We need a floor-standing six-axis arc welding arm that carries its own wire feeder and torch. Our dealers sell to shops that weld trailers, frames and farm machinery, and they lose orders because the parts are too long for a small robot. Plan on 600 a year. Dealers do the repairs too, so the motors of the three main axes must come out without taking the arm apart. Built cost should stay under €16,000, without the cabinet.

It has to reach 1.7 m from the swivel axis to the wrist centre and carry 10 kg at the flange, torch included. The wrist must take 22 N m in roll and bend and 9.8 N m in twist. I want 150 degrees a second from the main axes and 360 from the wrist. The swivel needs 300 degrees, and the elbow 280, so that the forearm can flip over backwards. On a seam the wire should stay within 0.5 mm of the taught line, also where the wrist turns back. Keep the whole thing under 260 kg, so a small workshop crane can place it.

The cabinet exists. It gives 200 V three-phase to the motors through two size 10 B plugs at the rear of the base, and positions must survive a power cut. Customers have floor plates for four M16 anchors on a 320 mm square, and tools for an ISO 9409-1-40-4-M6 flange. Bring a 6 bar air line through from the base to the shoulder. Welding is at up to 400 A, water-cooled, and none of that current may get into the arm. These shops are full of dust and spatter, so keep both out of the gears.

**Design reasoning**

## What the reach costs at the shoulder

I set the shoulder 150 mm ahead of the swivel, the lower arm at 770 mm, and the wrist centre 960 mm along and 100 mm above the elbow. The reach is 150 + 770 + √(960² + 100²) = 1,885 mm.

The worst steady load is the arm stretched out level. The rated 22 N m puts the 10 kg payload 0.22 m beyond the wrist centre. With estimated link masses, the moment about the shoulder is:

(30 × 0.30 + 37 × 0.84 + 16 × 1.31 + 4 × 1.73 + 10 × 1.95) × 9.81 = about 860 N m

The terms are lower arm, elbow with feeder, forearm, wrist and payload. This figure settles the shoulder drive, and it makes every kilogram beyond the shoulder expensive.

## Where the motors and cables go

| Question | Choice | What loses, and why |
|---|---|---|
| Elbow drive | Motor at the elbow | A shoulder motor with a parallel bar takes about 39 N m off the shoulder (4.8 kg at 0.82 m). But the linkage locks when bar and arm line up, so it swings less than 180 degrees; 280 are needed. |
| Wrist drives | J5 motor in the forearm's head, J6 motor in the wrist | Motors behind the elbow save only about 16 N m at the shoulder. They need nested shafts some 0.8 m long, whose twist and extra gears reach the nozzle. |
| Wrist gears | Hobbed to size, with a sprung split last wheel | Ground flanks lose less motion, but add a grinding operation to eleven gears. The cost aim decides, except for three J5 gears. |
| Robot cables | Through the J1, J3 and J4 axes, with sleeved loops at shoulder and elbow | Wholly outside, they would wind round the base over 300 degrees of swivel and lie in the spatter. |

The welding lines stay outside. They are stiff, they wear, and dealers must be able to change them quickly.

## Torque, axis by axis

| Axis | Steady need, N m | Motor × ratio × efficiency, N m | Reducer |
|---|---|---|---|
| J1 swivel | none from weight | 8 × 153 × 0.8 = 979 | cycloidal, 1,000 N m |
| J2 shoulder | 860 | 8 × 141 × 0.8 = 902 | cycloidal, 1,100 N m |
| J3 elbow | 264 | 4 × 126 × 0.8 = 403 | cycloidal, 420 N m |
| J4 roll | 22 | 1.3 × 51.2 × 0.92 = 61 | two spur stages |
| J5 bend | 22 | 0.64 × 61 × 0.86 = 34 | bevel and spur stages |
| J6 twist | 9.8 | 0.32 × 50 × 0.7 = 11.2 | strain wave, 34 N m peak |

J2 has only 5% in hand when it holds a full load at full stretch. Acceleration draws on its 2.5-fold peak of about 2,256 N m. Its brake holds 16 × 141 = 2,256 N m, or 2.6 times the weight.

The fastest motor is J6's: 520 / 6 × 50 = 4,333 rpm, against 4,500 allowed.

With the arm upright, hard braking at that peak also pushes sideways at the shoulder, 525 mm above the floor. The anchors and the J1 reducer's main bearings must be chosen for that combined moment, which is still to be measured.

## Holding an aluminium arm to a steel reducer

Iron castings beyond the shoulder would weigh 2.7 times as much, and J2 has no room for that. The lower arm, elbow casing and forearm are therefore aluminium. Base and turret are cast iron, as their weight doesn't load J2.

Nine M12 bolts on a 58 mm radius hold the lower arm. At 45 kN each and a friction of 0.12, they carry 9 × 45 × 0.12 × 58 = 2,800 N m, above J2's peak. Bare heads would press on the aluminium with 45,000 / 111 = 405 MPa. Three steel plates, 5 mm thick and each under three heads, bring the average to about 90 MPa.

The forearm tube is 96 mm across with a 7 mm wall. Taken as a plain 748 mm cantilever, it bends 0.1 mm under 10 kg at the wrist centre. One preloaded crossed-roller bearing, 55 × 120 × 15, carries it. The spindle through that bearing has a 36 mm bore for the wrist's leads.

## Taking the play out of the wrist

The last wheels of J4 and J5 each have a thin second half, which four springs turn against the pinion's other flank:

- J4: 4 × 125 N × 52 mm = 26 N m
- J5: 4 × 208 N × 31 mm = 26 N m

Both exceed the steady 22 N m load, so these meshes stay closed under it. At J5's peak the last wheel's teeth carry (84 + 26) / 0.0458 = 2,400 N. Over 12 mm of width at module 1.5, with a form factor of about 3.1, that is about 413 MPa at the root, which calls for case-hardened steel.

Hobbed spur meshes before the split wheels need a backlash of 0.1 module for run-out and growth in the quench. On reversal up to 0.3 mrad is lost at J4 and, with the bevel pair, 1.3 mrad would be lost at J5. At the nozzle, 318 mm from the J5 axis, that is 0.1 and 0.4 mm. That would leave nothing of the 0.5 mm for the other axes. The flanks of J5's cross-shaft pinion, idler and first wheel are therefore ground after hardening, which halves their backlash to 0.05 module: 1.09 / 2 + 0.17 = 0.72 mrad, or 0.23 mm.

## Leads past a bending wrist

The two J6 leads cross J5 as a flat spiral on a reel, under a cover. J5 turns 280 degrees, and the spiral winds and unwinds without bending tighter than 30 mm, or 7.5 lead diameters. A free loop here would hang beside the arc.

Four cells in the base keep the encoder counts when the power is off.

## Keeping 400 A out of the arm

The feeder stands on 25 mm of phenolic laminate. But the heads of the four screws that hold the laminate to the arm end 3 mm below the feeder, with only air between, and metal dust can bridge that. They need insulating caps, which aren't in the model yet. A laminate flange separates the torch and its collision sensor from the tool flange. Its two sets of screws are staggered, so no screw joins one side to the other.

## Making 600 a year

| Pieces | Material | Process and what it asks |
|---|---|---|
| Base, turret | Cast iron | Sand casting, then milling; 1.2 degrees of draft, 3 mm of stock on machined faces |
| Lower arm, elbow casing, case cover, forearm, cable cover, wrist cap, motor housings | Aluminium A356 | Sand casting, cored where hollow; housing walls of 5 mm |
| Spur gears and pinions | 16MnCr5 | Turned, hobbed, case-hardened; bores, seats or journals ground, and the flanks of three J5 gears |
| Spindle, cable tubes, trunnion, tool flange | 42CrMo4 | Turned; seal tracks ground, with lead-in cones |
| Wrist housing, bevel case | Aluminium 6061-T6 | Milled from block |
| Gear cover, torch holder, reel | Aluminium 6061-T6 | Laser-cut; all but the reel plates then machined |
| Panel, arm cover, cable hood, clamps, brackets | S235 | Laser-cut, folded where needed |
| J5 spacers, bracket bush | S235 | Turned |
| J1 stop, J2 pressure plates | S355 | Laser-cut; the stop is then drilled and reamed |
| Split-gear springs | Spring steel | Coiled, closed ends |
| Feeder plate, insulating flange | Phenolic laminate | Sawn or turned, then drilled |
| Gaskets | NBR | Die-cut |

Sand casting suits this volume: patterns are cheap beside dies, and cores make the hollow links in one piece. Motors, cycloidal and strain-wave reducers, bearings, the bevel pair, connectors, feeder and torch are bought.

## Building and repairing it

The J4 drive, elbow, wrist and forearm are built on the bench. The arm then goes up on a stand from the base, and the main harness is drawn in before the arm cover and cable cover close. Feeder, torch and motor housings come last.

With its housing off, each main-axis motor unplugs and draws out with its pinion or input gear. J2 and J3 must be propped first, because the brake leaves with the motor. A loose prop can slip and drop the arm on the fitter, so each needs a brace that bolts across the joint and holds more than 860 N m at J2 and 264 N m at J3; its fixing points have to be worked out. Gauge pins or scribed marks reset every axis.

## Check against the brief

| Target | Verdict |
|---|---|
| Reach 1.7 m | Met: 1,885 mm |
| 10 kg; 22, 22 and 9.8 N m | Rated motor torque suffices at J3 to J6; not shown at J2, whose 5% in hand rests on estimated masses: its links have to be weighed, and a larger motor fitted if they use it up; J2's heat at full stretch and the tilting moment on J1's bearings to be tested |
| 150 and 360 degrees/s | J1, J3 and wrist met, at 165 or more and 400 or more; J2 to be tested, as lifting at full stretch at 150 degrees/s takes 860 × 2.62 / 0.8 = 2.8 kW from a 2.5 kW motor; that asks 860 / (141 × 0.8) = 7.6 N m of its 20 N m peak, for the 90 / 150 = 0.6 s from level to upright; whether it gives that at 25 × 141 = 3,525 rpm must be read from its torque curve, and if not, J2 needs a larger motor |
| Swivel 300, elbow 280 degrees | Met: 340, and 315 with the lower arm upright; when it leans, the floor and base can limit the elbow |
| Wire within 0.5 mm | To be tested, and at risk: J5's gears alone can use 0.23 mm on reversal, even with three of them ground; J4's add 0.1 mm, and J1's first pair 0.12 mm at full reach. The reducers' lost motion has to be added before release, and more gears ground, or reducers with less lost motion chosen, if the total passes 0.5 mm |
| Under 260 kg | Estimated at 230 kg; to be weighed |
| Main motors out without dismantling the arm | J1 met; J2 and J3 missed: they draw out too, but the braces that keep the arm from dropping, and their fixing points, have to be worked out and load-tested |
| 200 V, 10 B plugs, kept positions | Met: 200 V motors, two 10 B plugs on the rear panel, four R14 cells for the encoders; how long the cells last is to be worked out from the encoders' current |
| Floor and tool interfaces | Met: four 18 mm holes on a 320 mm square; ISO 9409-1-40-4-M6 |
| 6 bar air to the shoulder | Line fitted, 5 mm bore at the couplings; pressure to be tested |
| 400 A, no current into the arm | Torch and current plug rated for 400 A, feeder and torch insulated, except that the feeder plate's screws still need their caps; insulation to be tested. Water lines fitted, 5 mm bore at the couplings; their flow is to be checked against the torch's need |
| Dust and spatter | Lip seals, sealed reducers and O-rings; to be tested |
| €16,000 | Not costed; hobbed flanks and sand castings serve it, but the ground gears and the braces add to it |
| 600 a year | Processes chosen for it; capacity to be tested |

These weak spots stay open, and the buyer has to be asked about them. The outside welding bundle needs a balancer on site, with slack for the whole swivel; the model has no balancer, and the slack for 300 degrees must still be worked out. The outside torch hose keeps J4 and J6 from using all their turns; how many it leaves them isn't known yet. J5 stops at about 105 degrees when the torch faces the forearm. The J5 and J6 motors need gears or a reducer taken out first. After a hard crash, the J1 stop bends and is replaced.

## An arm that can drop

The model that follows has no braces for J2 and J3. They hold up release, because a fitter could be crushed.

design.py (build123d, millimetres) builds the pieces and their assembly, and ends with product, the parts list, where each made piece names the folder of its shop programs. Its other words: bodies: what moves as one, the first standing still; joins: how the copies of a body hold; joints: a tree, each at 0 in the pose drawn; couples: gears, screws, belts and cables; springs: their two ends; cables: drawn only; order: each copy with the way it comes from, and how far; show: about six seconds of the product at work; stands: false if it is held, hung or bolted down; mounted: what a wall, door or bench holds; carries: the load of its use; yearly: how many are made in a year; spec: the ratings, loads, sizes and flows of such a product; drives: what moves each axis; tools: tool points with their payload; unit: two parts of one bought reducer or screw; tolerances: datums, sizes and fits that matter, by piece. Part 1 of 5:

FILE: design.py
"""Six-axis arc welding arm, long reach, with wire feeder and torch."""
import math
from functools import cache

from build123d import *


# ---------------------------------------------------------------- axes
J2_X, J2_Z = 150, 525  # shoulder, from the foot's centre
ARM = 770  # shoulder to elbow
RISE = 100  # elbow to the forearm's axis
FOREARM = 960  # elbow to the wrist centre
HAND = 100  # wrist centre to the tool flange
LEAN, DROOP = 25, 1
ON_BASE = Location()
ON_ARM = Location((J2_X, 0, J2_Z), (0, -LEAN, 0))
ON_ELBOW = Location((ON_ARM * Pos(0, 0, ARM)).position, (0, DROOP, 0))
ON_WRIST = ON_ELBOW * Pos(FOREARM, 0, RISE)

# ---------------------------------------------------------------- shop standards
DRAFT = math.tan(math.radians(1.2))
STOCK = 3  # on cast faces that are machined
LEAD_IN = 0.5
STRIP_CORNER = 2
MARK = 1  # depth of a zero mark
FLANK_PLAY = 0.05  # of the module, off each tooth's thickness; a mesh has twice that, which takes run-out and the growth in the quench
GROUND_PLAY = 0.025  # the same for teeth that are hobbed with stock, and whose flanks are ground after hardening
PITCH = {3: 0.5, 4: 0.7, 5: 0.8, 6: 1, 8: 1.25, 10: 1.5, 12: 1.75, 16: 2}
CLEARANCE = {3: 3.4, 4: 4.5, 5: 5.5, 6: 6.6, 8: 9, 10: 11, 12: 13.5}
COUNTERBORE = {3: 6.5, 4: 8, 5: 10, 6: 11, 8: 15, 10: 18, 12: 20}
CAP_HEAD = {3: (5.5, 2.5), 4: (7, 3), 5: (8.5, 4), 6: (10, 5), 8: (13, 6), 10: (16, 8), 12: (18, 10), 16: (24, 14)}  # ISO 4762: across, key
DRILL_POINT = 140
FEATURES = []  # what the functions below have cut, in order: the programs are written from it


# ---------------------------------------------------------------- places and outlines
# A face is named by the way it looks and its level: ("+y", 75). Points on it are (y, z), (x, z) or (x, y), whichever way it looks.
def plane(axis, level):
    return {"x": Plane.YZ.offset(level), "y": Plane.XZ.offset(-level), "z": Plane.XY.offset(level)}[axis[-1]]


def outward(way):
    return Vector(*[float(way[0] + "1") * (way[1] == axis) for axis in "xyz"])


def spot(face, point=(0, 0)):
    return plane(*face).from_local_coords((*point, 0))


def seat(face, point=(0, 0), turn=0):
    """The place of something that stands on a face, with its z outward."""
    return Plane(spot(face, point), plane(*face).x_dir, outward(face[0])).location * Rot(0, 0, turn)


def seats(face, points):
    return [seat(face, point) for point in points]


def sunk(face, depth):
    return face[0], face[1] - float(face[0][0] + "1") * depth


def facing(face):
    return {"+": "-", "-": "+"}[face[0][0]] + face[0][1], face[1]


def polar(radius, angles, centre=(0, 0)):
    return [(centre[0] + radius * math.cos(math.radians(a)), centre[1] + radius * math.sin(math.radians(a))) for a in angles]


def ring(diameter, count, first=0, centre=(0, 0)):
    return polar(diameter / 2, [first + 360 * k / count for k in range(count)], centre)


def grid(us, vs):
    return [(u, v) for u in us for v in vs]


def arcs(*circles):
    """An outline of arcs (u, v, radius) joined by their tangents, anticlockwise; a negative radius is hollow. It is called with an inset."""
    return lambda inset=0: [(u, v, r - inset) for u, v, r in circles]


def disc(diameter, centre=(0, 0)):
    return arcs((*centre, diameter / 2))


def corners(*points):
    """The same from corners (u, v, radius)."""
    def circles(inset=0):
        found = []
        for before, here, after in zip(points[-1:] + points, points, points[1:] + points[:1]):
            a, b = (Vector(p[1] - q[1], q[0] - p[0]).normalized() for p, q in ((before, here), (here, after)))
            bulge = math.copysign(1, a.cross(b).Z)
            radius = bulge * max(here[2] - bulge * inset, 1)
            centre = Vector(*here[:2]) + (a + b) * ((inset + radius) / (1 + a.dot(b)))
            found.append((centre.X, centre.Y, radius))
        return found
    return circles


def oblong(u0, u1, v0, v1, radius):
    return corners((u0, v0, radius), (u1, v0, radius), (u1, v1, radius), (u0, v1, radius))


def octagon(across, corner, radius=2, centre=(0, 0), turn=0):
    """A square with its corners cut off."""
    half = math.degrees(math.atan2(across / 2 - corner, across / 2))
    angles = [turn + 90 * k + side * half for k in range(4) for side in (-1, 1)]
    return corners(*[(*p, radius) for p in polar(math.hypot(across / 2, across / 2 - corner), angles, centre)])


def turns(circles):
    """Each arc of an outline as (start, middle, end, centre, radius)."""
    normals = [math.atan2(b[1] - a[1], b[0] - a[0]) - math.acos((a[2] - b[2]) / math.dist(a[:2], b[:2])) for a, b in zip(circles, circles[1:] + circles[:1])]
    found = []
    for (u, v, r), first, last in zip(circles, normals[-1:] + normals, normals):
        sweep = (last - first) % math.tau if r > 0 else -((first - last) % math.tau)
        found.append((*[(u + r * math.cos(first + sweep * t), v + r * math.sin(first + sweep * t)) for t in (0, 0.5, 1)], (u, v), r))
    return found


def sketch(axis, level, outline, inset=0):
    circles = outline(inset)
    if len(circles) == 1:
        return plane(axis, level) * Face(Wire.make_circle(circles[0][2], Plane((*circles[0][:2], 0))))
    bends = turns(circles)
    sides = [edge for bend, after in zip(bends, bends[1:] + bends[:1]) for edge in (Edge.make_three_point_arc(*bend[:3]), Edge.make_line(bend[2], after[0]))]
    return plane(axis, level) * Face(Wire(sides))


def prism(axis, outline, start, end, inset=0):
    return Solid.extrude(sketch(axis, start, outline, inset), outward("+" + axis) * (end - start))


def lofted(axis, *sections):
    """A solid through sections (level, outline, inset), straight from each to the next."""
    return Solid.make_loft([sketch(axis, *section).outer_wire() for section in sections], ruled=True)


def edges_at(shape, axis, *levels):
    k = "xyz".index(axis)
    return [e for e in shape.edges() if any(all(abs(tuple(e @ t)[k] - level) < 1e-3 for t in (0, 0.4, 1)) for level in levels)]


def drafted(axis, outline, start, end, parting=None, inset=0, blend=(0, 0)):
    """A cast body, widest at its parting, with its two ends rounded by blend."""
    parting = start if parting is None else parting
    levels = [start, parting, end] if min(start, end) < parting < max(start, end) else [start, end]
    body = lofted(axis, *[(level, outline, inset + abs(level - parting) * DRAFT) for level in levels])
    for level, radius in zip((start, end), blend):
        body = body.fillet(radius, edges_at(body, axis, level)) if radius else body
    return body


def rod(axis, diameter, start, end, centre=(0, 0)):
    return prism(axis, disc(diameter, centre), start, end)


def spun(profile):
    """A solid about z from corners (diameter, z)."""
    return Solid.revolve(Face(Wire.make_polygon([(d / 2, 0, z) for d, z in profile])), 360, Axis.Z)


def block(x0, x1, y0, y1, z0, z1):
    return Solid.make_box(x1 - x0, y1 - y0, z1 - z0, Plane((x0, y0, z0)))


# ---------------------------------------------------------------- machined features, called inside a BuildPart
def cut_away(kind, face, tools, **sizes):
    FEATURES.append(dict(kind=kind, face=face, before=BuildPart._get_context(log=False).part, **sizes))
    add(tools, mode=Mode.SUBTRACT)


def faced(face, outline, high=12):
    """Takes off the stock that stands above a face."""
    cut_away("face", face, prism(face[0][1], outline, face[1], sunk(face, -high)[1]), outline=outline)


def pocket(face, outline, depth, above=12, cutter=None):
    cut_away("pocket", face, prism(face[0][1], outline, sunk(face, depth)[1], sunk(face, -above)[1]), outline=outline, depth=depth, cutter=cutter)


def around(face, outline, island, high):
    """Takes off the stock round a spigot."""
    levels = face[1], sunk(face, -high)[1]
    cut_away("pocket", face, prism(face[0][1], outline, *levels).cut(prism(face[0][1], island, *levels)), outline=outline, depth=0, cutter=None, island=island)


def bored(face, at, diameter, depth, fit=True, lead=LEAD_IN, above=0):
    """A bore with a flat floor; one that fits is H7. Above the boring head's 100 it is circled and gauged"""
    mouth = [(diameter + 2 * lead, 0), (diameter, -lead)] if lead else [(diameter, above)]
    tool = spun([(0, above), *mouth, (diameter, -depth), (0, -depth)])
    cut_away("bore", face, [seat(face, p) * tool for p in at], at=at, d=diameter, depth=depth, fit=fit, lead=lead)


def chamfered(face, at, diameter):
    """The lead-in alone, where a bore is cut from the other side."""
    tool = spun([(0, 0), (diameter + 2 * LEAD_IN, 0), (diameter - 2 * LEAD_IN, -2 * LEAD_IN), (0, -2 * LEAD_IN)])
    cut_away("chamfer", face, seat(face, at) * tool, at=at, d=diameter, depth=3, lead=LEAD_IN)


def drill_tip(diameter, depth):
    return [(diameter, -depth), (0, -depth - diameter / 2 / math.tan(math.radians(DRILL_POINT / 2)))]


def drilled(face, at, diameter, depth, seat_d=0, seat_depth=0, above=8):
    """A plain hole, with a counterbore or spot face if seat_d is given."""
    mouth = [(seat_d, above), (seat_d, -seat_depth), (diameter, -seat_depth)] if seat_d else [(diameter, above)]
    tool = spun([(0, above), *mouth, *drill_tip(diameter, depth)])
    cut_away("drill", face, [seat(face, p) * tool for p in at], at=at, d=diameter, depth=depth, seat_d=seat_d, seat_depth=seat_depth)


def counterbored(face, at, diameter, depth):
    """The seats alone, where their holes are drilled from the other side."""
    cut_away("drill", face, [seat(face, p) * rod("z", diameter, -depth, 1) for p in at], at=at, d=0, depth=depth, seat_d=diameter, seat_depth=depth)


def screw_holes(face, at, size, depth, sink=None, above=8):
    drilled(face, at, CLEARANCE[size], depth, COUNTERBORE[size] * (sink is not None), sink or 0, above)


def tapped(face, at, size, depth, above=0):
    core, drill_depth = round(size - PITCH[size] + 0.02, 1), depth + 2 * PITCH[size]
    tool = spun([(0, above), (size, above), (size, -depth), (core, -depth), *drill_tip(core, drill_depth)])
    cut_away("tap", face, [seat(face, p) * tool for p in at], at=at, size=size, depth=depth, d=core, drill_depth=drill_depth)


def reamed(face, at, diameter, depth, drilled_past=1):
    core, drill_depth = diameter - 0.2, depth + drilled_past
    tool = spun([(0, 0), (diameter, 0), (diameter, -depth), *[(core, -depth)] * bool(drilled_past), *drill_tip(core, drill_depth)])
    cut_away("ream", face, [seat(face, p) * tool for p in at], at=at, size=diameter, depth=depth, d=core, drill_depth=drill_depth)


def scribed(face, start, end):
    """A zero mark: a vee groove."""
    point_of_tool = spun([(0, -MARK), (2 * MARK, 0), (0, 0)])
    a, b, out = spot(face, start), spot(face, end), outward(face[0])
    side = (b - a).cross(out).normalized() * MARK
    vee = Solid.extrude(Face(Wire.make_polygon([a - side, a - out * MARK, a + side])), b - a)
    cut_away("scribe", face, [vee, seat(face, start) * point_of_tool, seat(face, end) * point_of_tool], at=[start, end], depth=MARK)


def bridged(steps):
    """The steps with their relief grooves filled."""
    return [(max(d, min(steps[k - 1][0], steps[k + 1][0])) if 0 < k < len(steps) - 1 else d, z0, z1) for k, (d, z0, z1) in enumerate(steps)]


def stepped(steps, way, lead, cones=()):
    """Corners (diameter, z) of steps (diameter, from, to), with a chamfer or a cone on each edge that stands out; way is 1 outside and -1 in a bore."""
    points, filled = [], bridged(steps)
    for k, (d, z0, z1) in enumerate(steps):
        drop = [way * (d - filled[n][0]) / 2 if 0 <= n < len(steps) else 2 * lead for n in (k - 1, k + 1)]
        first, last = (cones[z] if z in cones and rise > 0 else (2 * lead, lead) if rise > 1.5 * lead else (0, 0) for z, rise in zip((z0, z1), drop))
        points += [(d - way * first[0], z0), (d, z0 + first[1]), (d, z1 - last[1]), (d - way * last[0], z1)]
    return [p for k, p in enumerate(points) if not k or math.dist(p, points[k - 1]) > 1e-6]


def turned(outside, inside=(), lead=LEAD_IN, cones=()):
    """A round body about z, from the steps of its outside and of its bore. cones: {level of an edge: (off the diameter, length)}."""
    FEATURES.append(dict(kind="turn", outside=outside, inside=inside, lead=lead, cones=cones))
    bore = stepped(inside, -1, lead) if inside else [(0, outside[0][1]), (0, outside[-1][2])]
    revolve(Face(Wire.make_polygon([(d / 2, 0, z) for d, z in stepped(outside, 1, lead, cones) + bore[::-1]])), Axis.Z)


def tip_diameter(gear):
    module, count, shift = gear
    return module * (count + 2 + 2 * shift)


def centres(a, b):
    return a[0] * (a[1] + b[1]) / 2


def teeth(gear, z0, z1, play=FLANK_PLAY):
    """Involute teeth of 20 degrees, (module, count, shift), with a tooth on +x."""
    FEATURES.append(dict(kind="hob", gear=gear, z0=z0, z1=z1, play=play))
    module, count, shift = gear
    pressure, pitch = math.radians(20), module * count / 2
    base, root, tip = pitch * math.cos(pressure), pitch - (1.25 - shift) * module, tip_diameter(gear) / 2 + 0.1 * module
    involute = lambda a: math.tan(a) - a
    half = lambda r: (math.pi / 2 + 2 * shift * math.tan(pressure) - play) / count + involute(pressure) - involute(math.acos(min(base / r, 1)))
    low = max(base, root + 0.2 * module)
    flank = [(r, half(r)) for r in (low, low + 0.45 * (tip - low), tip)]
    foot = (root, min(half(low) + 0.12 * module / root, 0.93 * math.pi / count))
    edges = []
    for k in range(count):
        at = lambda p, side, step=0: (p[0] * math.cos(math.tau * (k + step) / count + side * p[1]), p[0] * math.sin(math.tau * (k + step) / count + side * p[1]), z0)
        edges += [Edge.make_line(at(foot, -1), at(flank[0], -1)), Edge.make_three_point_arc(*[at(p, -1) for p in flank]), Edge.make_line(at(flank[2], -1), at(flank[2], 1)),
                  Edge.make_three_point_arc(*[at(p, 1) for p in flank[::-1]]), Edge.make_line(at(flank[0], 1), at(foot, 1)), Edge.make_line(at(foot, 1), at(foot, -1, 1))]
    extrude(Face(Wire.make_circle(tip + 1, Plane.XY.offset(z0)), [Wire(edges)]), z1 - z0, (0, 0, 1), mode=Mode.SUBTRACT)


def key_size(shaft):
    """DIN 6885: width, height, depth in the shaft. The short hub on 15 takes a smaller key; its press fit carries the torque."""
    return {8: (3, 3, 1.8), 9: (3, 3, 1.8), 11: (4, 4, 2.5), 12: (4, 4, 2.5), 14: (5, 5, 3), 15: (3, 3, 1.8), 16: (5, 5, 3), 19: (6, 6, 3.5)}[shaft]


def keyway(bore, z0, z1):
    """Through a hub, on +x."""
    width, height, depth = key_size(bore)
    reach = bore / 2 + height - depth + 0.2
    FEATURES.append(dict(kind="broach", width=width, reach=reach, z0=z0, z1=z1))
    add(block(0, reach, -width / 2, width / 2, z0, z1), mode=Mode.SUBTRACT)


def key_outline(shaft, z0, z1):
    radius = key_size(shaft)[0] / 2
    return arcs((0, z0 + radius, radius), (0, z1 - radius, radius))


def key_seat(shaft, z0, z1):
    """In a shaft, on +x."""
    width, _, depth = key_size(shaft)
    pocket(("+x", shaft / 2), key_outline(shaft, z0, z1), depth, above=0.5, cutter=max(d for d in (2, 3, 4, 5, 8) if d < width))


def plate(outline, thickness, holes=()):
    """A flat blank on z = 0; holes are outlines."""
    FEATURES.append(dict(kind="sheet", thickness=thickness, outline=outline, holes=holes, bends=[]))
    extrude(Face(sketch("z", 0, outline).outer_wire(), [sketch("z", 0, hole).outer_wire() for hole in holes]), thickness, (0, 0, 1))


def leg_places(thickness, legs, angles):
    """Where each leg of a folded strip starts, on its underside; the inner radius is one thickness."""
    places = [Location()]
    for length, angle in zip(legs, angles):
        lift = 2 * thickness if angle > 0 else -thickness
        places.append(places[-1] * Pos(length, 0, lift) * Rot(0, -angle, 0) * Pos(0, 0, -lift))
    return places


def folded(thickness, width, legs, angles, holes):
    """A strip along x, folded up by each angle. holes: (leg, along it, across, diameter)."""
    FEATURES.append(dict(kind="fold", thickness=thickness, width=width, legs=legs, angles=angles, holes=holes))
    for place, length, angle in zip(leg_places(thickness, legs, angles), legs, [*angles, 0]):
        add(place * block(0, length, -width / 2, width / 2, 0, thickness))
        if angle:
            section = place * Pos(length, 0, thickness / 2) * Face.make_rect(width, thickness, Plane.YZ)
            hinge = Axis((length, 0, 2 * thickness if angle > 0 else -thickness), (0, -angle, 0))
            revolve(section, hinge.located(place), abs(angle))
    ends = [(end * Pos(0, side * width / 2, thickness / 2)).position for end in (Location(), place * Pos(length, 0, 0)) for side in (-1, 1)]
    fillet([e for e in edges() if any((e.center() - end).length < 1e-3 for end in ends)], STRIP_CORNER)
    add([leg_places(thickness, legs, angles)[leg] * rod("z", d, -1, thickness + 1, (s, y)) for leg, s, y, d in holes], mode=Mode.SUBTRACT)


def meshed(place, gear, other_place, other, bevel=0):
    """Turns a gear about its own axis until its teeth fall between the other's. bevel: a distance from the apex toward the teeth."""
    def bearing(a, b):
        seen = (a.inverse() * b * Pos(0, 0, bevel)).position
        return math.degrees(math.atan2(seen.Y, seen.X))
    same = 1 if bevel else math.copysign(1, Plane(place).z_dir.dot(Plane(other_place).z_dir))
    return place * Rot(0, 0, bearing(place, other_place) - (180 - same * bearing(other_place, place) * other[1]) / gear[1])


# ================================================================ sizes
# Servo motors: flange, length, pilot, bolt circle, screw, shaft, shaft length, plug thread, watts, rated N m, grams
MOTORS = {
    "Large": (130, 172, 110, 145, 8, 19, 42, 23, 2500, 8, 9600),
    "J3": (90, 150, 80, 100, 6, 14, 44, 17, 1000, 4, 4800),
    "J4": (80, 130, 70, 90, 5, 11, 20, 17, 400, 1.3, 2500),
    "J5": (60, 112, 50, 70, 5, 9, 18, 8, 200, 0.64, 1300),
    "J6": (40, 100, 30, 46, 4, 8, 25, 8, 100, 0.32, 650),
}
BRAKES = {"Large": 16, "J3": 8, "J4": 2.5, "J5": 1.3, "J6": 0.45}
PILOT, LONG_PILOT, LONG_PILOTS = 3, 6, ("Large", "J6")  # how far a motor's pilot stands out, and which have the long one
SHOULDER = 5  # of a motor shaft, from the flange
END_SCREWS = {"Large": (6, 16), "J3": (5, 16), "J5": (3, 9), "J6": (3, 9)}  # every motor shaft has a key, and these a tapped end: size, depth
# Gears: module, teeth, shift
J1_PINION, J1_WHEEL = (2, 20, 0), (2, 85, 0)
J3_PINION, J3_WHEEL = (1.5, 20, 0), (1.5, 70, 0)
J4_PINION, J4_FIRST_WHEEL = (1, 13, 0.3), (1, 95, -0.3)
J4_COUNTER, J4_WHEEL = (1.5, 13, 0.3), (1.5, 91, -0.3)
J5_BEVEL_PINION, J5_BEVEL_WHEEL = (1, 15, 0), (1, 45, 0)
J5_CROSS, J5_IDLER, J5_FIRST_WHEEL = (1, 18, 0), (1, 56, 0), (1, 84, 0)
J5_COUNTER, J5_WHEEL = (1.5, 14, 0.3), (1.5, 61, -0.3)
# The last wheels of J4 and J5 are split: four springs turn a thin half against the pinion's other flank, with 26 N m, so that these meshes have no play up to the allowed load.
GEAR_SPRINGS = {"J4": (1.5, 8, 6), "J5": (1.8, 9, 5.5)}  # wire, outside, active coils
SPRING_FREE, SPRING_FITTED = 23, 19
SPRING_RADIUS = {"J4": 52, "J5": 31}
SPRING_SEAT, SPRING_PIN, SPRING_PIN_LONG = -13, 6, {"J4": 12, "J5": 14}  # along its slot; the pin that the spring pushes
SPRING_SLOTS = {axis: (outside + 0.6, outside + 0.4) for axis, (_, outside, _) in GEAR_SPRINGS.items()}  # width, depth
SPLIT_ROOM = 0.5  # end play of a thin half, whose faces stay as hardened
SERVICE_HOLE = 4  # a pin through both halves holds their teeth in line until they are in mesh
HOLLOW_RATIO, J2_RATIO, J6_RATIO = 36, 141, 50
PRESS = 0.03  # on the diameter of a wheel's seat
RING_PRESS = 0.015  # off the bore for a bearing's outer ring, N7
PIN_PRESS = 0.02  # on the p6 shank of a diamond pin
BOND = 0.02  # off a journal that slides into a bearing already in its seat, and is bonded there with retaining compound
FLOAT = 0.3  # left at the second shoulder of a spur gear's shaft
TUBE_PLAY = 0.5  # over a cable tube's flange, so that the reducer bears on the casting alone; its O-ring keeps the tube from turning
SHIM = 0.5  # chosen from 0.2 to 0.8 at assembly: to take the end play out of J5 and its cross shaft, and to set each bevel gear's distance from the apex
GASKET, GASKET_GAP = 1.5, 1.2  # rubber sheet, and what its screws squeeze it to
SLIP = 0.03  # off a shaft or spigot that slides in, h7

# Ball bearings: bore, outside, width, grams
BEARINGS = {"6816": (80, 100, 10, 150), "6811": (55, 72, 9, 83), "6808": (40, 52, 7, 33), "6001": (12, 28, 8, 21), "6900": (10, 22, 6, 9)}
# Lip seals: shaft, outside, width
SEALS = {"J1 seal": (70, 90, 10), "J3 seal": (45, 62, 8), "J4 seal": (75, 90, 10), "J4 rear seal": (45, 62, 8), "J5 seal": (40, 47, 4)}
# Lead-in cones to ISO 6194-1, on shafts that enter a seal against its lip: off the diameter, length
SEAL_CONES = {"J1 seal": (4, 4), "J3 seal": (3.5, 4), "J4 rear seal": (3.5, 4), "J5 seal": (2, 2.5)}
CORD, GROOVE = 2, (1.5, 2.7)  # O-rings: cord; depth and width of their groove, which squeezes them by a quarter

# ---- base
FOOT, FOOT_HIGH = 356, 22
ANCHORS = grid((-160, 160), (-160, 160))  # 18 mm holes for M16 anchors
LEVELLING_HOLES = grid((-125, 125), (-166, 166))  # M8
DRUM, BASE_TOP = 334, 245
BASE_REAR = ("-x", -186)
NOTCHES, NOTCH_FOOT, NOTCH_TOP, NOTCH_WALL = [(-78, -8, 154), (32, 96, 143)], 136, 170, 9  # on both sides of the drum: from, to, floor
J1_SEAT = ("+z", 238)
J1_CARRIER, J1_TUBE, J1_TUBE_FLANGE = 186, 70, 96
J1_TUBE_SINK, J1_TUBE_LONG = 8, 146  # the pocket for its flange, and its length
J1_CARRIER_BOLTS = polar(70, [120 * k + step for k in range(3) for step in (-24, 0, 24)])
RIM_HOLES = ring(302, 12, 15)
PANEL_THICK = 4
PANEL_FACE = sunk(BASE_REAR, -PANEL_THICK)
PANEL_SCREWS = grid((-93, 93), (16, 203))
CONNECTORS = [(45, 150), (45, 80)]
CONNECTOR_HOLES = grid((-41.5, 41.5), (-16, 16))  # Han 10 B bulkhead housing, 83 x 32
BATTERY_BOX = (-56, 124)
BATTERY_HOLES = grid((-36, 36), (-40, 40))
BATTERY_LID_HOLES = [(-38, 0), (38, 0)]
BATTERY_FLANGE, BATTERY_LID = 8, 5
CELLS = grid((-14, 14), (-14, 14))
AIR_INLET = (-48, 46)
STOP_THICK, STOP_FOOT, STOP_HIGH = 20, 14, 66  # it meets the turret's stop screw at 171 degrees; in a crash its foot bends and takes the energy, and it is renewed
STOP_DOWELS = grid([RIM_HOLES[5][0]], (-13, 13))  # they take the shear
STOP_DOWEL_HOLES = [(y, STOP_THICK / 2) for _, y in STOP_DOWELS]  # in the stop
# Mastering: a gauge pin passes through reamed holes in both links of J1, J3, J4 and J5, and J2 and J6 have a pair of zero marks
J1_GAUGE, J3_GAUGE, J4_GAUGE, J5_GAUGE = (150, -22), (52, -92), (0, 56), (0, -38)
GAUGE_PLUG = (6, 5)  # it closes the hole of J5 from inside the cable room
CEILING = ("-z", 206)
BASE_CLAMPS, EARTH = [(-20, 92), (-20, -92)], (-110, 45)  # on the ceiling

# ---- turret
TURRET_FOOT = ("-z", 316)
TURRET, DECK = 260, 384
J1_CASE, J1_PILOT = 248, 210
TURRET_BOLT_SEAT = 351
TURRET_BOLTS = polar(114, (65, 90, 114, 137, 160, 183, 205, 280, 302, 324, 345))
JACK_HOLES = polar(114, (77.5, 148.5, 313))  # M10, to lift it off its spigot
J1_MOTOR_WAY = 243
J1_MOTOR_AT = polar(centres(J1_PINION, J1_WHEEL), [J1_MOTOR_WAY])[0]
J1_MOTOR_FACE = ("+z", 378)
J1_GEAR_FACE, J1_GEAR_SEAT = 335, 116
J1_GEAR_SCREWS = ring(102, 6)
STOP_SCREW = (146, 0)
STOP_SCREW_RELIEF = 6  # a counterbore takes the fillet and the thread's run-out, so that the head seats
J2 = (J2_X, J2_Z)
J2_BOSS, J2_CASE, J2_PILOT, J2_CARRIER = 232, 222, 190, 160
J2_FACE, J2_MOTOR_FACE = ("+y", 75), ("-y", 14)
J2_CASE_FLANGE = 20
J2_CASE_CIRCLE = 206
LUG_FACE = ("-x", -141)
HOUSING_SCREWS = [(16, 437), (16, 420), (-25, 418)]
HOUSING_EAR, HOUSING_EAR_SCREW, HOUSING_SPOT = ("+z", 632), (J2_X, -20), ("+z", 639)
LEDGE = ("+z", 358)
BRACKET_THICK = 12
BRACKET_BOLTS = [(-148, -68), (-148, 50)]
BRACKET_BUSH, BRACKET_HOLE = (-199, -58), (-214, 56)
COUPLING_AT = (-163, 382)
DECK_SIDE = 134
CLAMP_SPAN = 62
CLAMP_PAD, TURRET_CLAMP = ("+z", DECK - 5), (-62, 120)  # the harness leaves the deck level, and hangs outside the circle of the J1 stop
DECK_PAD, DECK_CLAMP, DECK_CLAMP_TURN = ("+z", DECK - 3), (63, -58), 60  # for the leads of J1 and J2
J1_NIPPLE, J1_NIPPLE_FACE = (6, 332), ("-y", -131)
BOSS_PAD = (170, 205, 38, 72, 641)  # on the shoulder's boss: its sides and its top
J1_OUTLET, J2_OUTLET = (("+z", DECK - 3), (-68, 42)), (("+z", 638), (J2_X, 48))  # for the old grease
WALL = 5  # of the cast housings

# ---- lower arm: z runs from the shoulder to the elbow
ARM_OUTLINE = arcs((0, 0, 117), (478, 300, -400), (373, 560, -300), (0, ARM, 97), (-373, 560, -300), (-478, 300, -400))
ARM_PARTING, ARM_SIDE, ARM_WALL = 157, 180, 9
ARM_BOSS, ARM_PAD = ("+y", 186), ("+y", 182)
HUB_SEAT, HEAD_SEAT = ("-y", 148), ("-y", 160)
HEAD_RECESS, HEAD_MOUTH, HEAD_FLOOR = 182, ("-y", 110), ("-y", 155)  # the J3 case turns in it; it is bored with the carrier's seat
J2_CARRIER_BOLTS = polar(58, [120 * k + step for k in range(3) for step in (8, 30, 52)])
J3_CARRIER_BOLTS = ring(98, 6)
J3_DOWEL = polar(49, [30])[0]
J2_DOWEL = polar(58, [90])[0]
CORE_HOLES, CORE_HOLE = [(0, 222), (0, 545)], 38
ARM_WINDOWS = [oblong(-28, 28, 150, 262, 14), oblong(-28, 28, 520, 634, 14)]  # for the harness
ARM_COVER_SCREWS = grid((-38, 38), (218, 572))
ARM_CLAMPS = [(0, 122), (0, 660)]
J2_PLATE, J2_PLATE_WIDE = 5, 28  # steel plates spread the load of the carrier's bolts
ARM_EARTH = (38, 178)
# The buffers of J2 and J3 meet cast lugs just beyond the controller's limits.
BUFFER, BUFFER_BUSH, BUFFER_HIGH, BUFFER_SEAT = 40, 26, 28, 15
BUFFER_FACE, BUFFER_AT, SPARE_BUFFER_HOLE = ("-y", 80), (-52, 140), (52, 140)
J2_LIMITS, OVERRUN = (-90, 160), 1  # from upright
J3_LIMITS = (-235, 80)

# ---- elbow casing: from the elbow axis, x along the forearm
CASING_PARTING = 17
J3_FACE, J3_MOTOR_FACE = ("+y", 100), ("-y", 36)
J3_BARREL, J3_CASE, J3_PILOT, J3_CARRIER, J3_TUBE, J3_TUBE_FLANGE = 184, 176, 144, 124, 45, 58
J3_TUBE_SINK, J3_TUBE_END = 4, 116  # the pocket for its flange, and its end, from the carrier's seat
J3_MOTOR_WAY = -40
J3_MOTOR_AT = polar(centres(J3_PINION, J3_WHEEL), [J3_MOTOR_WAY])[0]
J3_CASE_BOLTS = polar(80, [J3_MOTOR_WAY + 30 * k for k in range(1, 12)])
J3_CASE_BOLT_SEAT = ("+y", 120)
J3_FIXTURE_HOLES, CASE_FIXTURE_HOLES = polar(80, (125, 215, 245)), [(-122, 43), (-47, 29), (-43, 170)]  # the casing is bolted down through them to be bored
J3_GEAR_FACE, J3_GEAR_SEAT = 82, 84
J3_GEAR_SCREWS = ring(71, 6)
J4 = (0, RISE)
J4_COUNTER_AT = (-centres(J4_COUNTER, J4_WHEEL), RISE)
J4_MOTOR_AT = polar(centres(J4_PINION, J4_FIRST_WHEEL), [144], J4_COUNTER_AT)[0]
GEAR_CASE = arcs((-152, 54, 14), (CASING_PARTING, 56, 46), (54, 62, 30), (54, 140, 30), (CASING_PARTING, 146, 46), (-152, 132, 14))
GEAR_ROOM = arcs((-139, 68, 13), (*J4, 72), (-139, 124, 13))
J4_WHEEL_ROOM = 146  # the cast wall is skimmed round the last wheel
GEAR_FLOOR, CASE_FACE, CASE_FRONT, J4_MOTOR_FACE = 122, ("+x", 177), ("+x", 187), ("-x", 100)
CASE_SCREWS = [(-158, 56), (-85, 36), (-10, 22), (60, 42), (60, 160), (17, 183), (-60, 165), (-158, 130)]
CASE_DOWELS = [(72, 62), (-159, 92)]
J3_NIPPLE, J3_OUTLET = (("+x", 85), (74, -34)), (("-x", -90), (76, 0))
J3_BUFFER_FACE, J3_BUFFER_AT = ("+y", 84), (134, 15)
J4_NIPPLE, J4_OUTLET = (-122, 84), (-92, 138)
# The forearm turns in one preloaded crossed-roller bearing, size RU85, which is bolted into the case cover
J4_BEARING = (55, 120, 15)
J4_BEARING_FACE, J4_BEARING_SEAT, NOSE_FACE, NOSE = 165, 180, ("+x", 197), 134
J4_INNER_SCREWS, J4_OUTER_SCREWS, J4_SCREW_SINK = ring(65, 8), ring(105, 8, 22.5, J4), 5.5
J4_GEAR_FACE, J4_SPLIT, J4_HUB = 147, (160, 164), 76
SPINDLE_TAIL, SPINDLE_FLANGE, SPINDLE_END, SPINDLE_BORE = 110, 199, 212, 36
FOREARM_FLANGE, FOREARM_FLANGE_THICK, FOREARM_PILOT, FOREARM_PILOT_LONG = 128, 14, 70, 4
J4_WHEEL_SEAT, J5_WHEEL_SEAT = 16, 15
SPINDLE_BOLTS, SPINDLE_DOWEL = ring(112, 8, 22.5), (56, 0)
ROOF, ROOF_STEP = ("+z", 203), ("+z", 193)
ROOF_BOLTS = grid((22, 118), (-14, 36))
EAR_FACE, EAR_HOLES = ("-y", -167), [(124, z) for z in (96, 137, 152, 178)]
HOUSING_LUG, HOUSING_SIDE_SCREW = ("-y", -163), (95, 79)
HOUSING_TOP_SCREWS = [(68, -68), (90, -68)]  # beside the feeder
WEB_FACE, WEB_SCREWS = ("-x", -85), [(25, 106), (25, 117)]
CABLE_HOOD = (2, 64, (22, 78, 26), (38, 52))  # thickness, width, legs, folds
HOOD_SOCKET = (1, 30, 13)
HOOD_TOP = leg_places(CABLE_HOOD[0], *CABLE_HOOD[2:])[2].position  # where its last leg starts: up, across, forward
HOOD_SEAT, HOOD_TOP_SCREW = ("+z", RISE + 1 + HOOD_TOP.X - CABLE_HOOD[0]), (-19, 25)
WEB, ELBOW_CLAMP = ("-y", CASING_PARTING), (-35, 86)
WRIST_SOCKET, WRIST_SOCKET_HOLES = (-31, 132), [(-27, 0), (27, 0)]  # where the leads of J5 and J6 unplug from the main harness
WRIST_CONNECTOR, WRIST_INSERTS = (44, 22, -10, 24), [(9, 22), (-12.5, 15)]  # width, height, its two ends; middle and width of the power and the signal insert
CLIP, POWER_CLIP, CLIP_LINING = 10, 19, 2  # bores of the cable clips
ELBOW_CLIP, FOREARM_CLIP = (18, RISE), (-36, 0)  # on the web and on the bevel case

# ---- forearm and wrist: from the wrist centre
TUBE, TUBE_END = 96, SPINDLE_END - FOREARM
FLARE, HEAD, FORK, GAP = -355, -220, -114, 42
J5_COUNTER_AT = (-centres(J5_COUNTER, J5_WHEEL), 0)
J5_IDLER_AT = (J5_COUNTER_AT[0] - centres(J5_IDLER, J5_FIRST_WHEEL), 0)
J5_CROSS_AT = (J5_IDLER_AT[0] - centres(J5_CROSS, J5_IDLER), 0)
GEAR_CHEEK = arcs((0, 0, 60), (-160, 48, 12), (-210, 22, 12), (-210, -22, 12), (-160, -48, 12))
REEL_CHEEK, CHEEK_EARS = (0, 0, 64), ring(140, 4, 45)
EARS = [(*p, 9) for p in CHEEK_EARS]
EAR_BLENDS = [(*p, -12) for p in polar(77, (29, 61, 119, 241, 299, 331))]
CABLE_CHEEK = arcs(REEL_CHEEK, EAR_BLENDS[0], EARS[0], EAR_BLENDS[1], REEL_CHEEK, EAR_BLENDS[2], EARS[1], (-68, 64, -12), (-337, 42, 10),
                   (-337, -42, 10), (-68, -64, -12), EARS[2], EAR_BLENDS[3], REEL_CHEEK, EAR_BLENDS[4], EARS[3], EAR_BLENDS[5])
COUPLING_ROOM = oblong(-347, -20, -52, 52, 10)  # outside its walls
TRAIN_ROOM = arcs((0, 0, 49), (-95, 12, 35), (J5_CROSS_AT[0], 0, 35), (-95, -12, 35))
GEAR_FACE, GEAR_COVER_THICK, TRAIN_FLOOR = ("-y", -83), 12, -54
MOTOR_WINDOW = oblong(-326, -126, -36, 36, 8)
CABLE_FACE, CABLE_COVER_TOP, CABLE_COVER_SEAT = ("+y", 56), 88, 64
CABLE_COVER_RIM = ("-y", CABLE_FACE[1] + GASKET_GAP)
GEAR_COVER_SCREWS = [(-211, -22), (-211, 22), *grid((-160, -100, -35), (-53, 53)), *polar(54, (-65, -22, 22, 65))]
GEAR_COVER_DOWELS, GEAR_COVER_SINK = [(-211, 0), (-68, -53)], 4
J5_NIPPLE, J5_OUTLET = (-180, 20), (25, -25)
CABLE_COVER_SCREWS = grid((-336, -240, -140), (-43, 43)) + CHEEK_EARS
BEVEL_CASE_SCREWS = ring(50, 3, 60, J5_CROSS_AT)
J5_MOTOR_BACK = 45  # from the cross shaft
J5_BEARING = 48  # from the middle of the wrist
WRIST, WRIST_TOP, WRIST_FOOT, CAP_TOP = 80, ("+z", 34), ("-z", -44), 84
# The J5 gear and the trunnion end in a pilot that passes inside the seal's lip; a cone rises from it, between the housing and the fork.
TRUNNION, TRUNNION_SEAT, TRUNNION_SCREWS = SEALS["J5 seal"][0] - SEAL_CONES["J5 seal"][0], 38, ring(30, 4, 45)
TRUNNION_PILOT = TRUNNION - BOND  # with the play of its journal
TRUNNION_CONES = {TRUNNION_SEAT: (2 * LEAD_IN, LEAD_IN), WRIST / 2: SEAL_CONES["J5 seal"]}
TRUNNION_DOWEL = (15, 0)
TRUNNION_END, TRUNNION_SINK = 60, 5.5
# The two leads of J6, laced one above the other, follow J5 as a flat spiral on a reel that turns with the trunnion. The spiral is 650 long:
# wound tight at one end of J5 it needs 630, and at the other the cover's wall has room for 680. Where it flexes, it keeps a radius of 30 or more.
LEAD, LEAD_BEND = 4, 12.5  # diameter; radius of the fixed bends
REEL, REEL_PLATE, REEL_WIDE, REEL_ROOM = 112, 2, 12, 116
REEL_CORE, REEL_SLOT, REEL_SCREWS = 28, (3.8, 9), ring(31, 2, 90)  # least radius of the drum; width and depth of the slot that grips the leads
REEL_TOP = TRUNNION_END + REEL_PLATE + REEL_WIDE
REEL_ENTRY, REEL_TURNS = 240, (55, 54, 51, 47, REEL_CORE + LEAD / 2)  # where the spiral starts, and its radius at each half turn
REEL_START = polar(REEL_TURNS[0], [REEL_ENTRY])[0]
REEL_CLIP, REEL_CLIP_SPACER = polar(52, [REEL_ENTRY - 90], REEL_START)[0], 6  # it holds the spiral's outer end
SLOT_WAY = math.degrees(math.asin(LEAD_BEND / (REEL_TURNS[-1] - LEAD_BEND)))  # where the slot leaves the drum
SLOT_CENTRE = polar(REEL_TURNS[-1] - LEAD_BEND, [SLOT_WAY])[0]
# Where these leads unplug, power and signal: the place of the clip, the diameter, and the coupling's two ends from its clip
LEAD_COUPLINGS = [((-114, -15), POWER_CLIP, (-48, 22)), ((-114, 18), CLIP, (-26, 14))]
J5_GEAR_FACE, J5_SPLIT, J5_HUB, J5_GEAR_SINK = 56, (68, 73), 45, 8
J5_CIRCLIP = (43.9, 70.5, 0.8)  # light spiral retaining ring 45: groove, level, thickness
J5_FIRST_STAGE = (74, 82)
CAP_SCREWS, CAP_SEAT, CAP_RIM = grid((-28, 28), (-28, 28)), 42, ("-z", WRIST_TOP[1] + GASKET_GAP)
J6_MOTOR_FACE = ("+z", -30)
J6_CASE_SCREWS, J6_PILOT, J6_OUTPUT = ring(71, 6, 15), 58, ("-z", -84)
TOOL_CIRCLE = 40  # ISO 9409-1-40-4-M6: 50 spigot, 25 H7 recess, 6 H7 dowel hole
TOOL_SCREWS, FLANGE_SCREWS, TOOL_DOWEL = ring(TOOL_CIRCLE, 4, 45), polar(TOOL_CIRCLE / 2, (90, 180, 270)), (TOOL_CIRCLE / 2, 0)
INSULATOR, INSULATOR_FACE = 62, ("-z", -HAND - 24)  # its two sets of screws are staggered, so that no metal joins torch and robot
INSULATOR_WASHER = (6.4, 12, 1.6)  # ISO 7089 6
INSULATOR_SEAT, SENSOR_SCREWS, SENSOR_DOWEL = ("-z", -HAND - 10), ring(46, 4), polar(26, [22.5])[0]
SENSOR_END, HOLDER_THICK, TORCH_AT, TORCH_NECK = INSULATOR_FACE[1] - 52, 15, 105, 36
HOLDER_SCREWS, HOLDER_DOWELS, TORCH_INDEX = [(-9, 0), (9, 0)], [(0, 12), (0, -10)], (-25, 0)

# ---- wire feeder, on the elbow casing
PLATE = (-6, 310, -54, 54)
PLATE_TOP = ("+z", ROOF[1] + 25)
FEEDER, FEEDER_TOP = (-6, 314, -56, 72), 388
FEEDER_SCREWS = grid((50, 280), (-34, 38))
FEEDER_LID_SCREWS = grid((4, 304), (-46, 62))
HOSE_STRAP = (3, 120, (22, 30), (90,))
HOSE_STRAP_AT, HOSE_LEVELS, HOSE_STRAP_SCREWS = (292, 312), (-42, -12, 28), (-45, 45)


def slipped(diameter):
    return diameter - SLIP


def ring_seat(bearing):
    return BEARINGS[bearing][1] - RING_PRESS


def journal(bearing):
    return BEARINGS[bearing][0] - BOND


def motor_screws(kind, centre, turn=0):
    return ring(MOTORS[kind][3], 4, turn + 45, centre)


def motor_seat(kind, face, centre, turn, way, depth):
    """An O-ring lies round a long pilot, or under a short one. way, depth: the hole for the pinion."""
    _, _, pilot, _, screw, *_ = MOTORS[kind]
    if kind == "Large":
        floor = LONG_PILOT + 1
        bored(face, [centre], pilot + 2 * GROOVE[1], GROOVE[0], fit=False, lead=0)
        bored(sunk(face, GROOVE[0]), [centre], pilot, floor - GROOVE[0])
    else:
        floor = PILOT + GROOVE[0]
        bored(face, [centre], pilot, floor)
    tapped(face, motor_screws(kind, centre, turn), screw, 2 * screw)
    bored(sunk(face, floor), [centre], way, depth - floor, fit=False, lead=0)


def grease_way(face, at, size, depth):
    """From a spot face to the gears."""
    counterbored(sunk(face, -3), [at], 16, 3)
    drilled(face, [at], {6: 5, 8: 6.8}[size], depth, above=0)
    tapped(face, [at], size, size + 2)


def ring_groove(spigot, z0, middle, z1):
    """The steps of a turned spigot with an O-ring's groove."""
    low, high = middle - GROOVE[1] / 2, middle + GROOVE[1] / 2
    return [(spigot - SLIP, z0, low), (spigot - 2 * GROOVE[0], low, high), (spigot - SLIP, high, z1)]


def shifted(points, by):
    return [(u + by[0], v + by[1]) for u, v in points]


def clamp_holes(centre, turn=0):
    return ring(CLAMP_SPAN, 2, turn, centre)


def clip_axis(bore=CLIP):
    """How high a clip holds its cable."""
    return bore / 2 + CLIP_LINING


def clip_reach(bore=CLIP):
    """From the cable to the screw."""
    return bore / 2 + 9


def clip_hole(centre, way, bore=CLIP):
    return polar(clip_reach(bore), [way], centre)[0]


def swung(point, angle):
    return tuple(Vector(*point).rotate(Axis.Z, angle))[:2]


def round_about(points):
    """Points, and the same turned by each quarter."""
    return [[swung(p, 90 * k) for p in points] for k in range(4)]


def spring_pins(axis):
    return [p for p, in round_about([(SPRING_SEAT + SPRING_FITTED + SPRING_PIN / 2, SPRING_RADIUS[axis])])]


def service_hole(axis):
    return polar(SPRING_RADIUS[axis] + 5, [45])


def spring_slots(axis, face):
    """In a wheel's face: each slot has a flat seat for its spring, and room for the pin to enter beyond the spring's free length."""
    radius, (wide, deep), end = SPRING_RADIUS[axis], SPRING_SLOTS[axis], SPRING_SEAT + SPRING_FREE + SPRING_PIN / 2 + 0.5
    for ends in round_about([(SPRING_SEAT + wide / 2, radius), (end, radius)]):
        pocket(face, arcs(*[(*p, wide / 2) for p in ends]), deep, 0.5, 6)
    for ends in round_about([(SPRING_SEAT + 3, radius - 4), (SPRING_SEAT + 3, radius + 4)]):
        pocket(face, arcs(*[(*p, 3) for p in ends]), deep, 0.5, 5)

# ================================================================ base
@cache
def base_casting():
    with BuildPart() as casting:
        box = corners((-194, -122, 14), (-180, -136, 14), (-96, -140, 20), (-56, -154, 6), (-56, 154, 6), (-96, 140, 20), (-180, 136, 14), (-194, 122, 14))
        add(drafted("z", box, -STOCK, BASE_TOP))
        add(spun([(300, BASE_TOP - 4), (350, BASE_TOP - 17), (470, BASE_TOP - 26), (470, BASE_TOP + 1), (300, BASE_TOP + 1)]), mode=Mode.SUBTRACT)
        add(drafted("z", disc(DRUM), -STOCK, BASE_TOP + STOCK))
        add(drafted("z", oblong(-FOOT / 2, FOOT / 2, -FOOT / 2, FOOT / 2, 8), -STOCK, FOOT_HIGH, blend=(0, 3)))
        add(drafted("z", oblong(-92, -85, 4 - FOOT / 2, FOOT / 2 - 4, 3), FOOT_HIGH - 4, FOOT_HIGH + 4, blend=(0, 2)))  # rib
    return casting.part


@cache
def base_core():
    with BuildPart() as core:
        add(drafted("z", disc(DRUM - 22), -30, CEILING[1], -STOCK, blend=(0, 14)))
        add(prism("x", oblong(-100, 100, 32, 188, 12), -205, -100))
        add(prism("z", corners((-172, -116, 12), (-70, -126, 12), (-70, 126, 12), (-172, 116, 12)), 24, 200))
        add(block(-220, BASE_REAR[1], -150, 150, -30, BASE_TOP + 30))  # forms the panel's seat without draft
        pads = [prism("y", oblong(x0 - NOTCH_WALL, x1 + NOTCH_WALL, NOTCH_FOOT - NOTCH_WALL, NOTCH_TOP + NOTCH_WALL, 9 + NOTCH_WALL), side * (floor - NOTCH_WALL), side * 170) for side in (-1, 1) for x0, x1, floor in NOTCHES]
        add(pads, mode=Mode.SUBTRACT)  # the wall follows each notch, and stays even
    return core.part


def notch_cores():
    """For the transport slings."""
    return [prism("y", oblong(x0, x1, NOTCH_FOOT, NOTCH_TOP, 9), side * floor, side * 175) for side in (-1, 1) for x0, x1, floor in NOTCHES]


def make_base():
    with BuildPart() as base:
        add(base_casting())
        add([base_core(), *notch_cores()], mode=Mode.SUBTRACT)
        faced(("-z", 0), oblong(-220, 220, -220, 220, 5))
        drilled(("-z", 0), ANCHORS, 18, FOOT_HIGH + 1)
        tapped(("-z", 0), LEVELLING_HOLES, 8, FOOT_HIGH + 3)
        top = ("+z", BASE_TOP)
        faced(top, disc(DRUM + 10))
        bored(top, [(0, 0)], 270, 2, fit=False, lead=0)
        bored(sunk(top, 2), [(0, 0)], J1_CARRIER, BASE_TOP - 2 - J1_SEAT[1])
        bored(J1_SEAT, [(0, 0)], J1_TUBE_FLANGE, J1_TUBE_SINK)
        bored(sunk(J1_SEAT, J1_TUBE_SINK), [(0, 0)], 64, 26, fit=False)
        tapped(J1_SEAT, J1_CARRIER_BOLTS, 12, 23)
        tapped(top, RIM_HOLES, 10, 18)
        reamed(top, STOP_DOWELS, 10, 12)
        reamed(top, [J1_GAUGE], 8, 12)
        counterbored(("+z", FOOT_HIGH), ANCHORS, 30, 1.5)
        tapped(BASE_REAR, PANEL_SCREWS, 8, 14)
        tapped(CEILING, [EARTH, *[p for c in BASE_CLAMPS for p in clamp_holes(c, 90)]], 6, 11)
    return base.part


def make_panel():
    with BuildPart() as panel:
        y, z = BATTERY_BOX
        windows = [oblong(u - 36, u + 36, v - 17.5, v + 17.5, 3) for u, v in CONNECTORS] + [oblong(y - 33, y + 33, z - 33, z + 33, 4)]
        plate(oblong(-108, 108, 5, 215, 4), PANEL_THICK, [*windows, disc(12.5, AIR_INLET), *[disc(CLEARANCE[8], p) for p in PANEL_SCREWS]])
        tapped(("+z", PANEL_THICK), [p for c in CONNECTORS for p in shifted(CONNECTOR_HOLES, c)] + shifted(BATTERY_HOLES, BATTERY_BOX), 4, PANEL_THICK + 2)
    return panel.part


def make_j1_stop():
    with BuildPart() as stop:
        plate(corners((-54, 0, 1), (54, 0, 1), (54, STOP_FOOT, 2), (25, STOP_FOOT, 4), (7, STOP_HIGH, 4), (-7, STOP_HIGH, 4), (-25, STOP_FOOT, 4), (-54, STOP_FOOT, 2)), STOP_THICK)
        screw_holes(("+y", STOP_FOOT), [(y, STOP_THICK / 2) for _, y in RIM_HOLES[5:7]], 10, STOP_FOOT + 1)
        reamed(("-y", 0), STOP_DOWEL_HOLES, 10, 13)
    return stop.part


def make_j1_tube():
    with BuildPart() as tube:
        flange, end = J1_TUBE_SINK - TUBE_PLAY, J1_TUBE_LONG
        turned([*ring_groove(J1_TUBE_FLANGE, 0, J1_TUBE_SINK / 2, flange), (J1_TUBE, flange, end)], [(62, 0, end)], 0.8, {end: SEAL_CONES["J1 seal"]})
    return tube.part


# ================================================================ turret
def lug_face(axis, buffer_at, turn, way, reaches):
    """The inner and the outer corner of a face that stands square in a buffer's path, just beyond a turn of its link."""
    angle = math.degrees(math.atan2(*buffer_at[::-1])) - turn - way * OVERRUN
    return [(*p, 3) for reach in reaches for p in polar(BUFFER / 2, [angle - 90 * way], polar(reach, [angle], axis)[0])]


@cache
def turret_casting():
    with BuildPart() as casting:
        deck = corners((-131, 0, 60), (-127, -122, 14), (-84, -172, 14), (6, -172, 20), (100, -80, 40), (100, 76, 30), (-12, DECK_SIDE, 6), (-110, DECK_SIDE, 6))
        add(rod("z", TURRET, 300, 400))
        add(drafted("y", oblong(58, 150, 358, 410, 4), 140, 82), mode=Mode.SUBTRACT)  # room for the lower arm at the end of its swing
        add(rod("z", 66, 300, 400, J1_MOTOR_AT))
        add(prism("z", corners((*J1_MOTOR_AT, 1), (0, 0, 1), (-80, 0, 1)), 300, 400))
        add(drafted("y", oblong(-300, 300, TURRET_FOOT[1] - 2 * STOCK, DECK, 6), -200, 200, 0), mode=Mode.INTERSECT)
        add(prism("z", deck, 300, 400) & drafted("y", oblong(-300, 300, 346, DECK + 0.5, 6), -200, 200, 0))
        add(drafted("y", arcs((*J2, J2_BOSS / 2), (46, 372, 12), (108, 340, 20)), -2, J2_FACE[1] + STOCK, 0))
        add(drafted("y", oblong(110, 168, 312, 358, 6), -36, 22, 0, blend=(3, 3)))  # stop dog
        add(drafted("y", oblong(-6, 38, TURRET_FOOT[1] - STOCK, 350, 3), -118, J1_NIPPLE_FACE[1] - 3))  # pad for the nipple
        add(drafted("y", oblong(*BOSS_PAD[:2], BOSS_PAD[4] - 24, BOSS_PAD[4], 2), 0, BOSS_PAD[3]))
        rear, front = (lug_face(J2, BUFFER_AT, limit, way, (100, 168)) for limit, way in zip(J2_LIMITS, (-1, 1)))
        add(drafted("y", corners(*rear, (rear[1][0], DECK - 8, 3), (rear[0][0], DECK - 8, 3)), 0, J2_FACE[1] - 1))  # lugs for the J2 buffer
        add(drafted("y", corners((130, 372, 3), (214, 362, 8), *front[::-1]), 0, J2_FACE[1] - 1))
        add(drafted("y", oblong(J2_X - 10, J2_X + 10, 613, HOUSING_EAR[1] + STOCK, 4), 0, -32))  # ear for the housing
        add(drafted("y", oblong(-162, -90, 338, 362, 5), -84, 66, 0, blend=(3, 3)))  # ledge for the rear bracket
        add(drafted("y", oblong(LUG_FACE[1] - STOCK, -127, 350, 448, 5), -36, 25, 0, blend=(3, 3)))
        add(drafted("y", disc(J2_PILOT - 6, J2), 90, 36, blend=(0, 8)), mode=Mode.SUBTRACT)
    return casting.part


@cache
def turret_cores():  # for the gear room, and behind the rear lug and the pad on the boss
    room = spun([(0, 285), (188, 285), (194, 310), (188, 350), (66, 350), (66, 390), (62, 410), (0, 410)]) + block(-4, 33, -1, 40, DECK + 1, 470)
    return room, block(BOSS_PAD[0] - 2, BOSS_PAD[1] + 2, -1, BOSS_PAD[2], J2_Z, BOSS_PAD[4] + 2) - drafted("y", disc(J2_BOSS + 0.2, J2), -2, J2_FACE[1], 0)


def make_turret():
    with BuildPart() as turret:
        add(turret_casting())
        add(turret_cores(), mode=Mode.SUBTRACT)
        faced(TURRET_FOOT, oblong(-200, 200, -200, 200, 5))
        bored(TURRET_FOOT, [(0, 0)], J1_PILOT, 7)
        bored(sunk(TURRET_FOOT, 7), [(0, 0)], 198, 30, fit=False, lead=0)
        bored(("-z", 353), [(0, 0)], ring_seat("6816"), 10)
        bored(("-z", 363), [(0, 0)], SEALS["J1 seal"][1], 11)
        bored(("-z", 374), [(0, 0)], 74, 12, fit=False, lead=0)
        counterbored(TURRET_FOOT, [STOP_SCREW], 18, STOP_SCREW_RELIEF)
        tapped(sunk(TURRET_FOOT, STOP_SCREW_RELIEF), [STOP_SCREW], 16, 27)
        screw_holes(TURRET_FOOT, TURRET_BOLTS, 10, 40)
        drilled(TURRET_FOOT, JACK_HOLES, 8.5, DECK + 2 - TURRET_FOOT[1])
        tapped(TURRET_FOOT, JACK_HOLES, 10, 20)
        reamed(TURRET_FOOT, [J1_GAUGE], 8, 43)
        faced(J2_FACE, disc(J2_BOSS + 8, J2), 4)
        pocket(J2_FACE, oblong(10, 245, 386, 510, 11), 0, 4)
        bored(J2_FACE, [J2], J2_PILOT, 15)
        bored(("+y", 36), [J2], MOTORS["Large"][2], 26, lead=0, above=1)
        tapped(J2_FACE, ring(J2_CASE_CIRCLE, 12, 15, J2), 8, 17)
        scribed(J2_FACE, (J2_X, J2_Z + J2_CASE / 2 + MARK), (J2_X, J2_Z + J2_BOSS / 2 + 2))
        bored(sunk(J2_MOTOR_FACE, -16), [J2], 166, 16, fit=False, lead=0, above=2)
        bored(J2_MOTOR_FACE, [J2], MOTORS["Large"][2] + 2 * GROOVE[1], GROOVE[0], fit=False, lead=0)
        chamfered(sunk(J2_MOTOR_FACE, GROOVE[0]), J2, MOTORS["Large"][2])
        tapped(J2_MOTOR_FACE, motor_screws("Large", J2), 8, 16)
        grease_way(J1_NIPPLE_FACE, J1_NIPPLE, 6, 38)
        bored(("+z", DECK + 1), [J1_MOTOR_AT], 166, DECK + 1 - J1_MOTOR_FACE[1], fit=False, lead=0)
        motor_seat("Large", J1_MOTOR_FACE, J1_MOTOR_AT, J1_MOTOR_WAY, 50, 55)
        pocket(HOUSING_EAR, oblong(J2_X - 24, J2_X + 24, -46, -3, 8.5), 0, 6)
        tapped(HOUSING_EAR, [HOUSING_EAR_SCREW], 5, 11)
        for pad, screws in ((DECK_PAD, clamp_holes(DECK_CLAMP, DECK_CLAMP_TURN)), (CLAMP_PAD, clamp_holes(TURRET_CLAMP))):
            pocket(pad, arcs(*[(*p, 15) for p in screws]), 0, 6, 10)
            tapped(pad, screws, 6, 11)
        grease_way(*J1_OUTLET, 8, 30)
        grease_way(*J2_OUTLET, 8, 24)
        counterbored(("+z", DECK), TURRET_BOLTS, COUNTERBORE[10], DECK - TURRET_BOLT_SEAT)
        tapped(LEDGE, BRACKET_BOLTS, 8, 23, 8)
        pocket(LUG_FACE, oblong(-60, 50, 372, 470, 11), 0, 6)
        pocket(("-x", -133), oblong(-100, 82, LEDGE[1], LEDGE[1] + 18, 8.5), 0, 32)
        tapped(LUG_FACE, HOUSING_SCREWS, 5, 10)
    return turret.part


SHOULDER_RIM, SHOULDER_CREASE, SHOULDER_SIDE = 26, -92, -182
SHOULDER_WIDE = arcs((-136, 372, 10), (178, 372, 10), (*J2, 114), (-64, 520, 82))
SHOULDER_NARROW = arcs((-86, 372, 10), (168, 372, 10), (156, 518, 88), (-48, 505, 48))


def shoulder_form(inset, rim):
    with BuildPart() as form:
        flare = (rim - SHOULDER_CREASE) * DRAFT if not inset else 0
        add(lofted("y", (rim, SHOULDER_WIDE, inset - flare), (SHOULDER_CREASE + inset / 4, SHOULDER_WIDE, inset), (SHOULDER_SIDE + inset, SHOULDER_NARROW, 0.7 * inset)))
        split(bisect_by=Plane((25, SHOULDER_SIDE + inset, 0), z_dir=(-0.09, 1, 0)))
        if not inset:
            fillet([e for f in form.faces().filter_by(GeomType.PLANE) if f.normal_at().Y < -0.9 for e in f.edges() if abs(e.center().X - 25) > 1 or e.length < 100], 5)
    return form.part


@cache
def shoulder_housing_core():
    with BuildPart() as core:
        add(shoulder_form(WALL, SHOULDER_RIM + 25))
        add(block(J2_X - 14, J2_X + 14, -40, SHOULDER_RIM + 25, HOUSING_EAR[1], 660), mode=Mode.SUBTRACT)
        add(block(-170, 290, -200, SHOULDER_RIM + 25, 340, DECK + 1.5))
        add(block(28, 290, -4, SHOULDER_RIM + 25, 340, 660))
    return core.part


def make_shoulder_housing():
    with BuildPart() as housing:
        add(shoulder_form(0, SHOULDER_RIM))
        add(shoulder_housing_core(), mode=Mode.SUBTRACT)
        screw_holes(sunk(LUG_FACE, -WALL), HOUSING_SCREWS, 5, WALL + 1, 0)
        screw_holes(HOUSING_SPOT, [HOUSING_EAR_SCREW], 5, HOUSING_SPOT[1] - HOUSING_EAR[1] + 1, 0)
    return housing.part
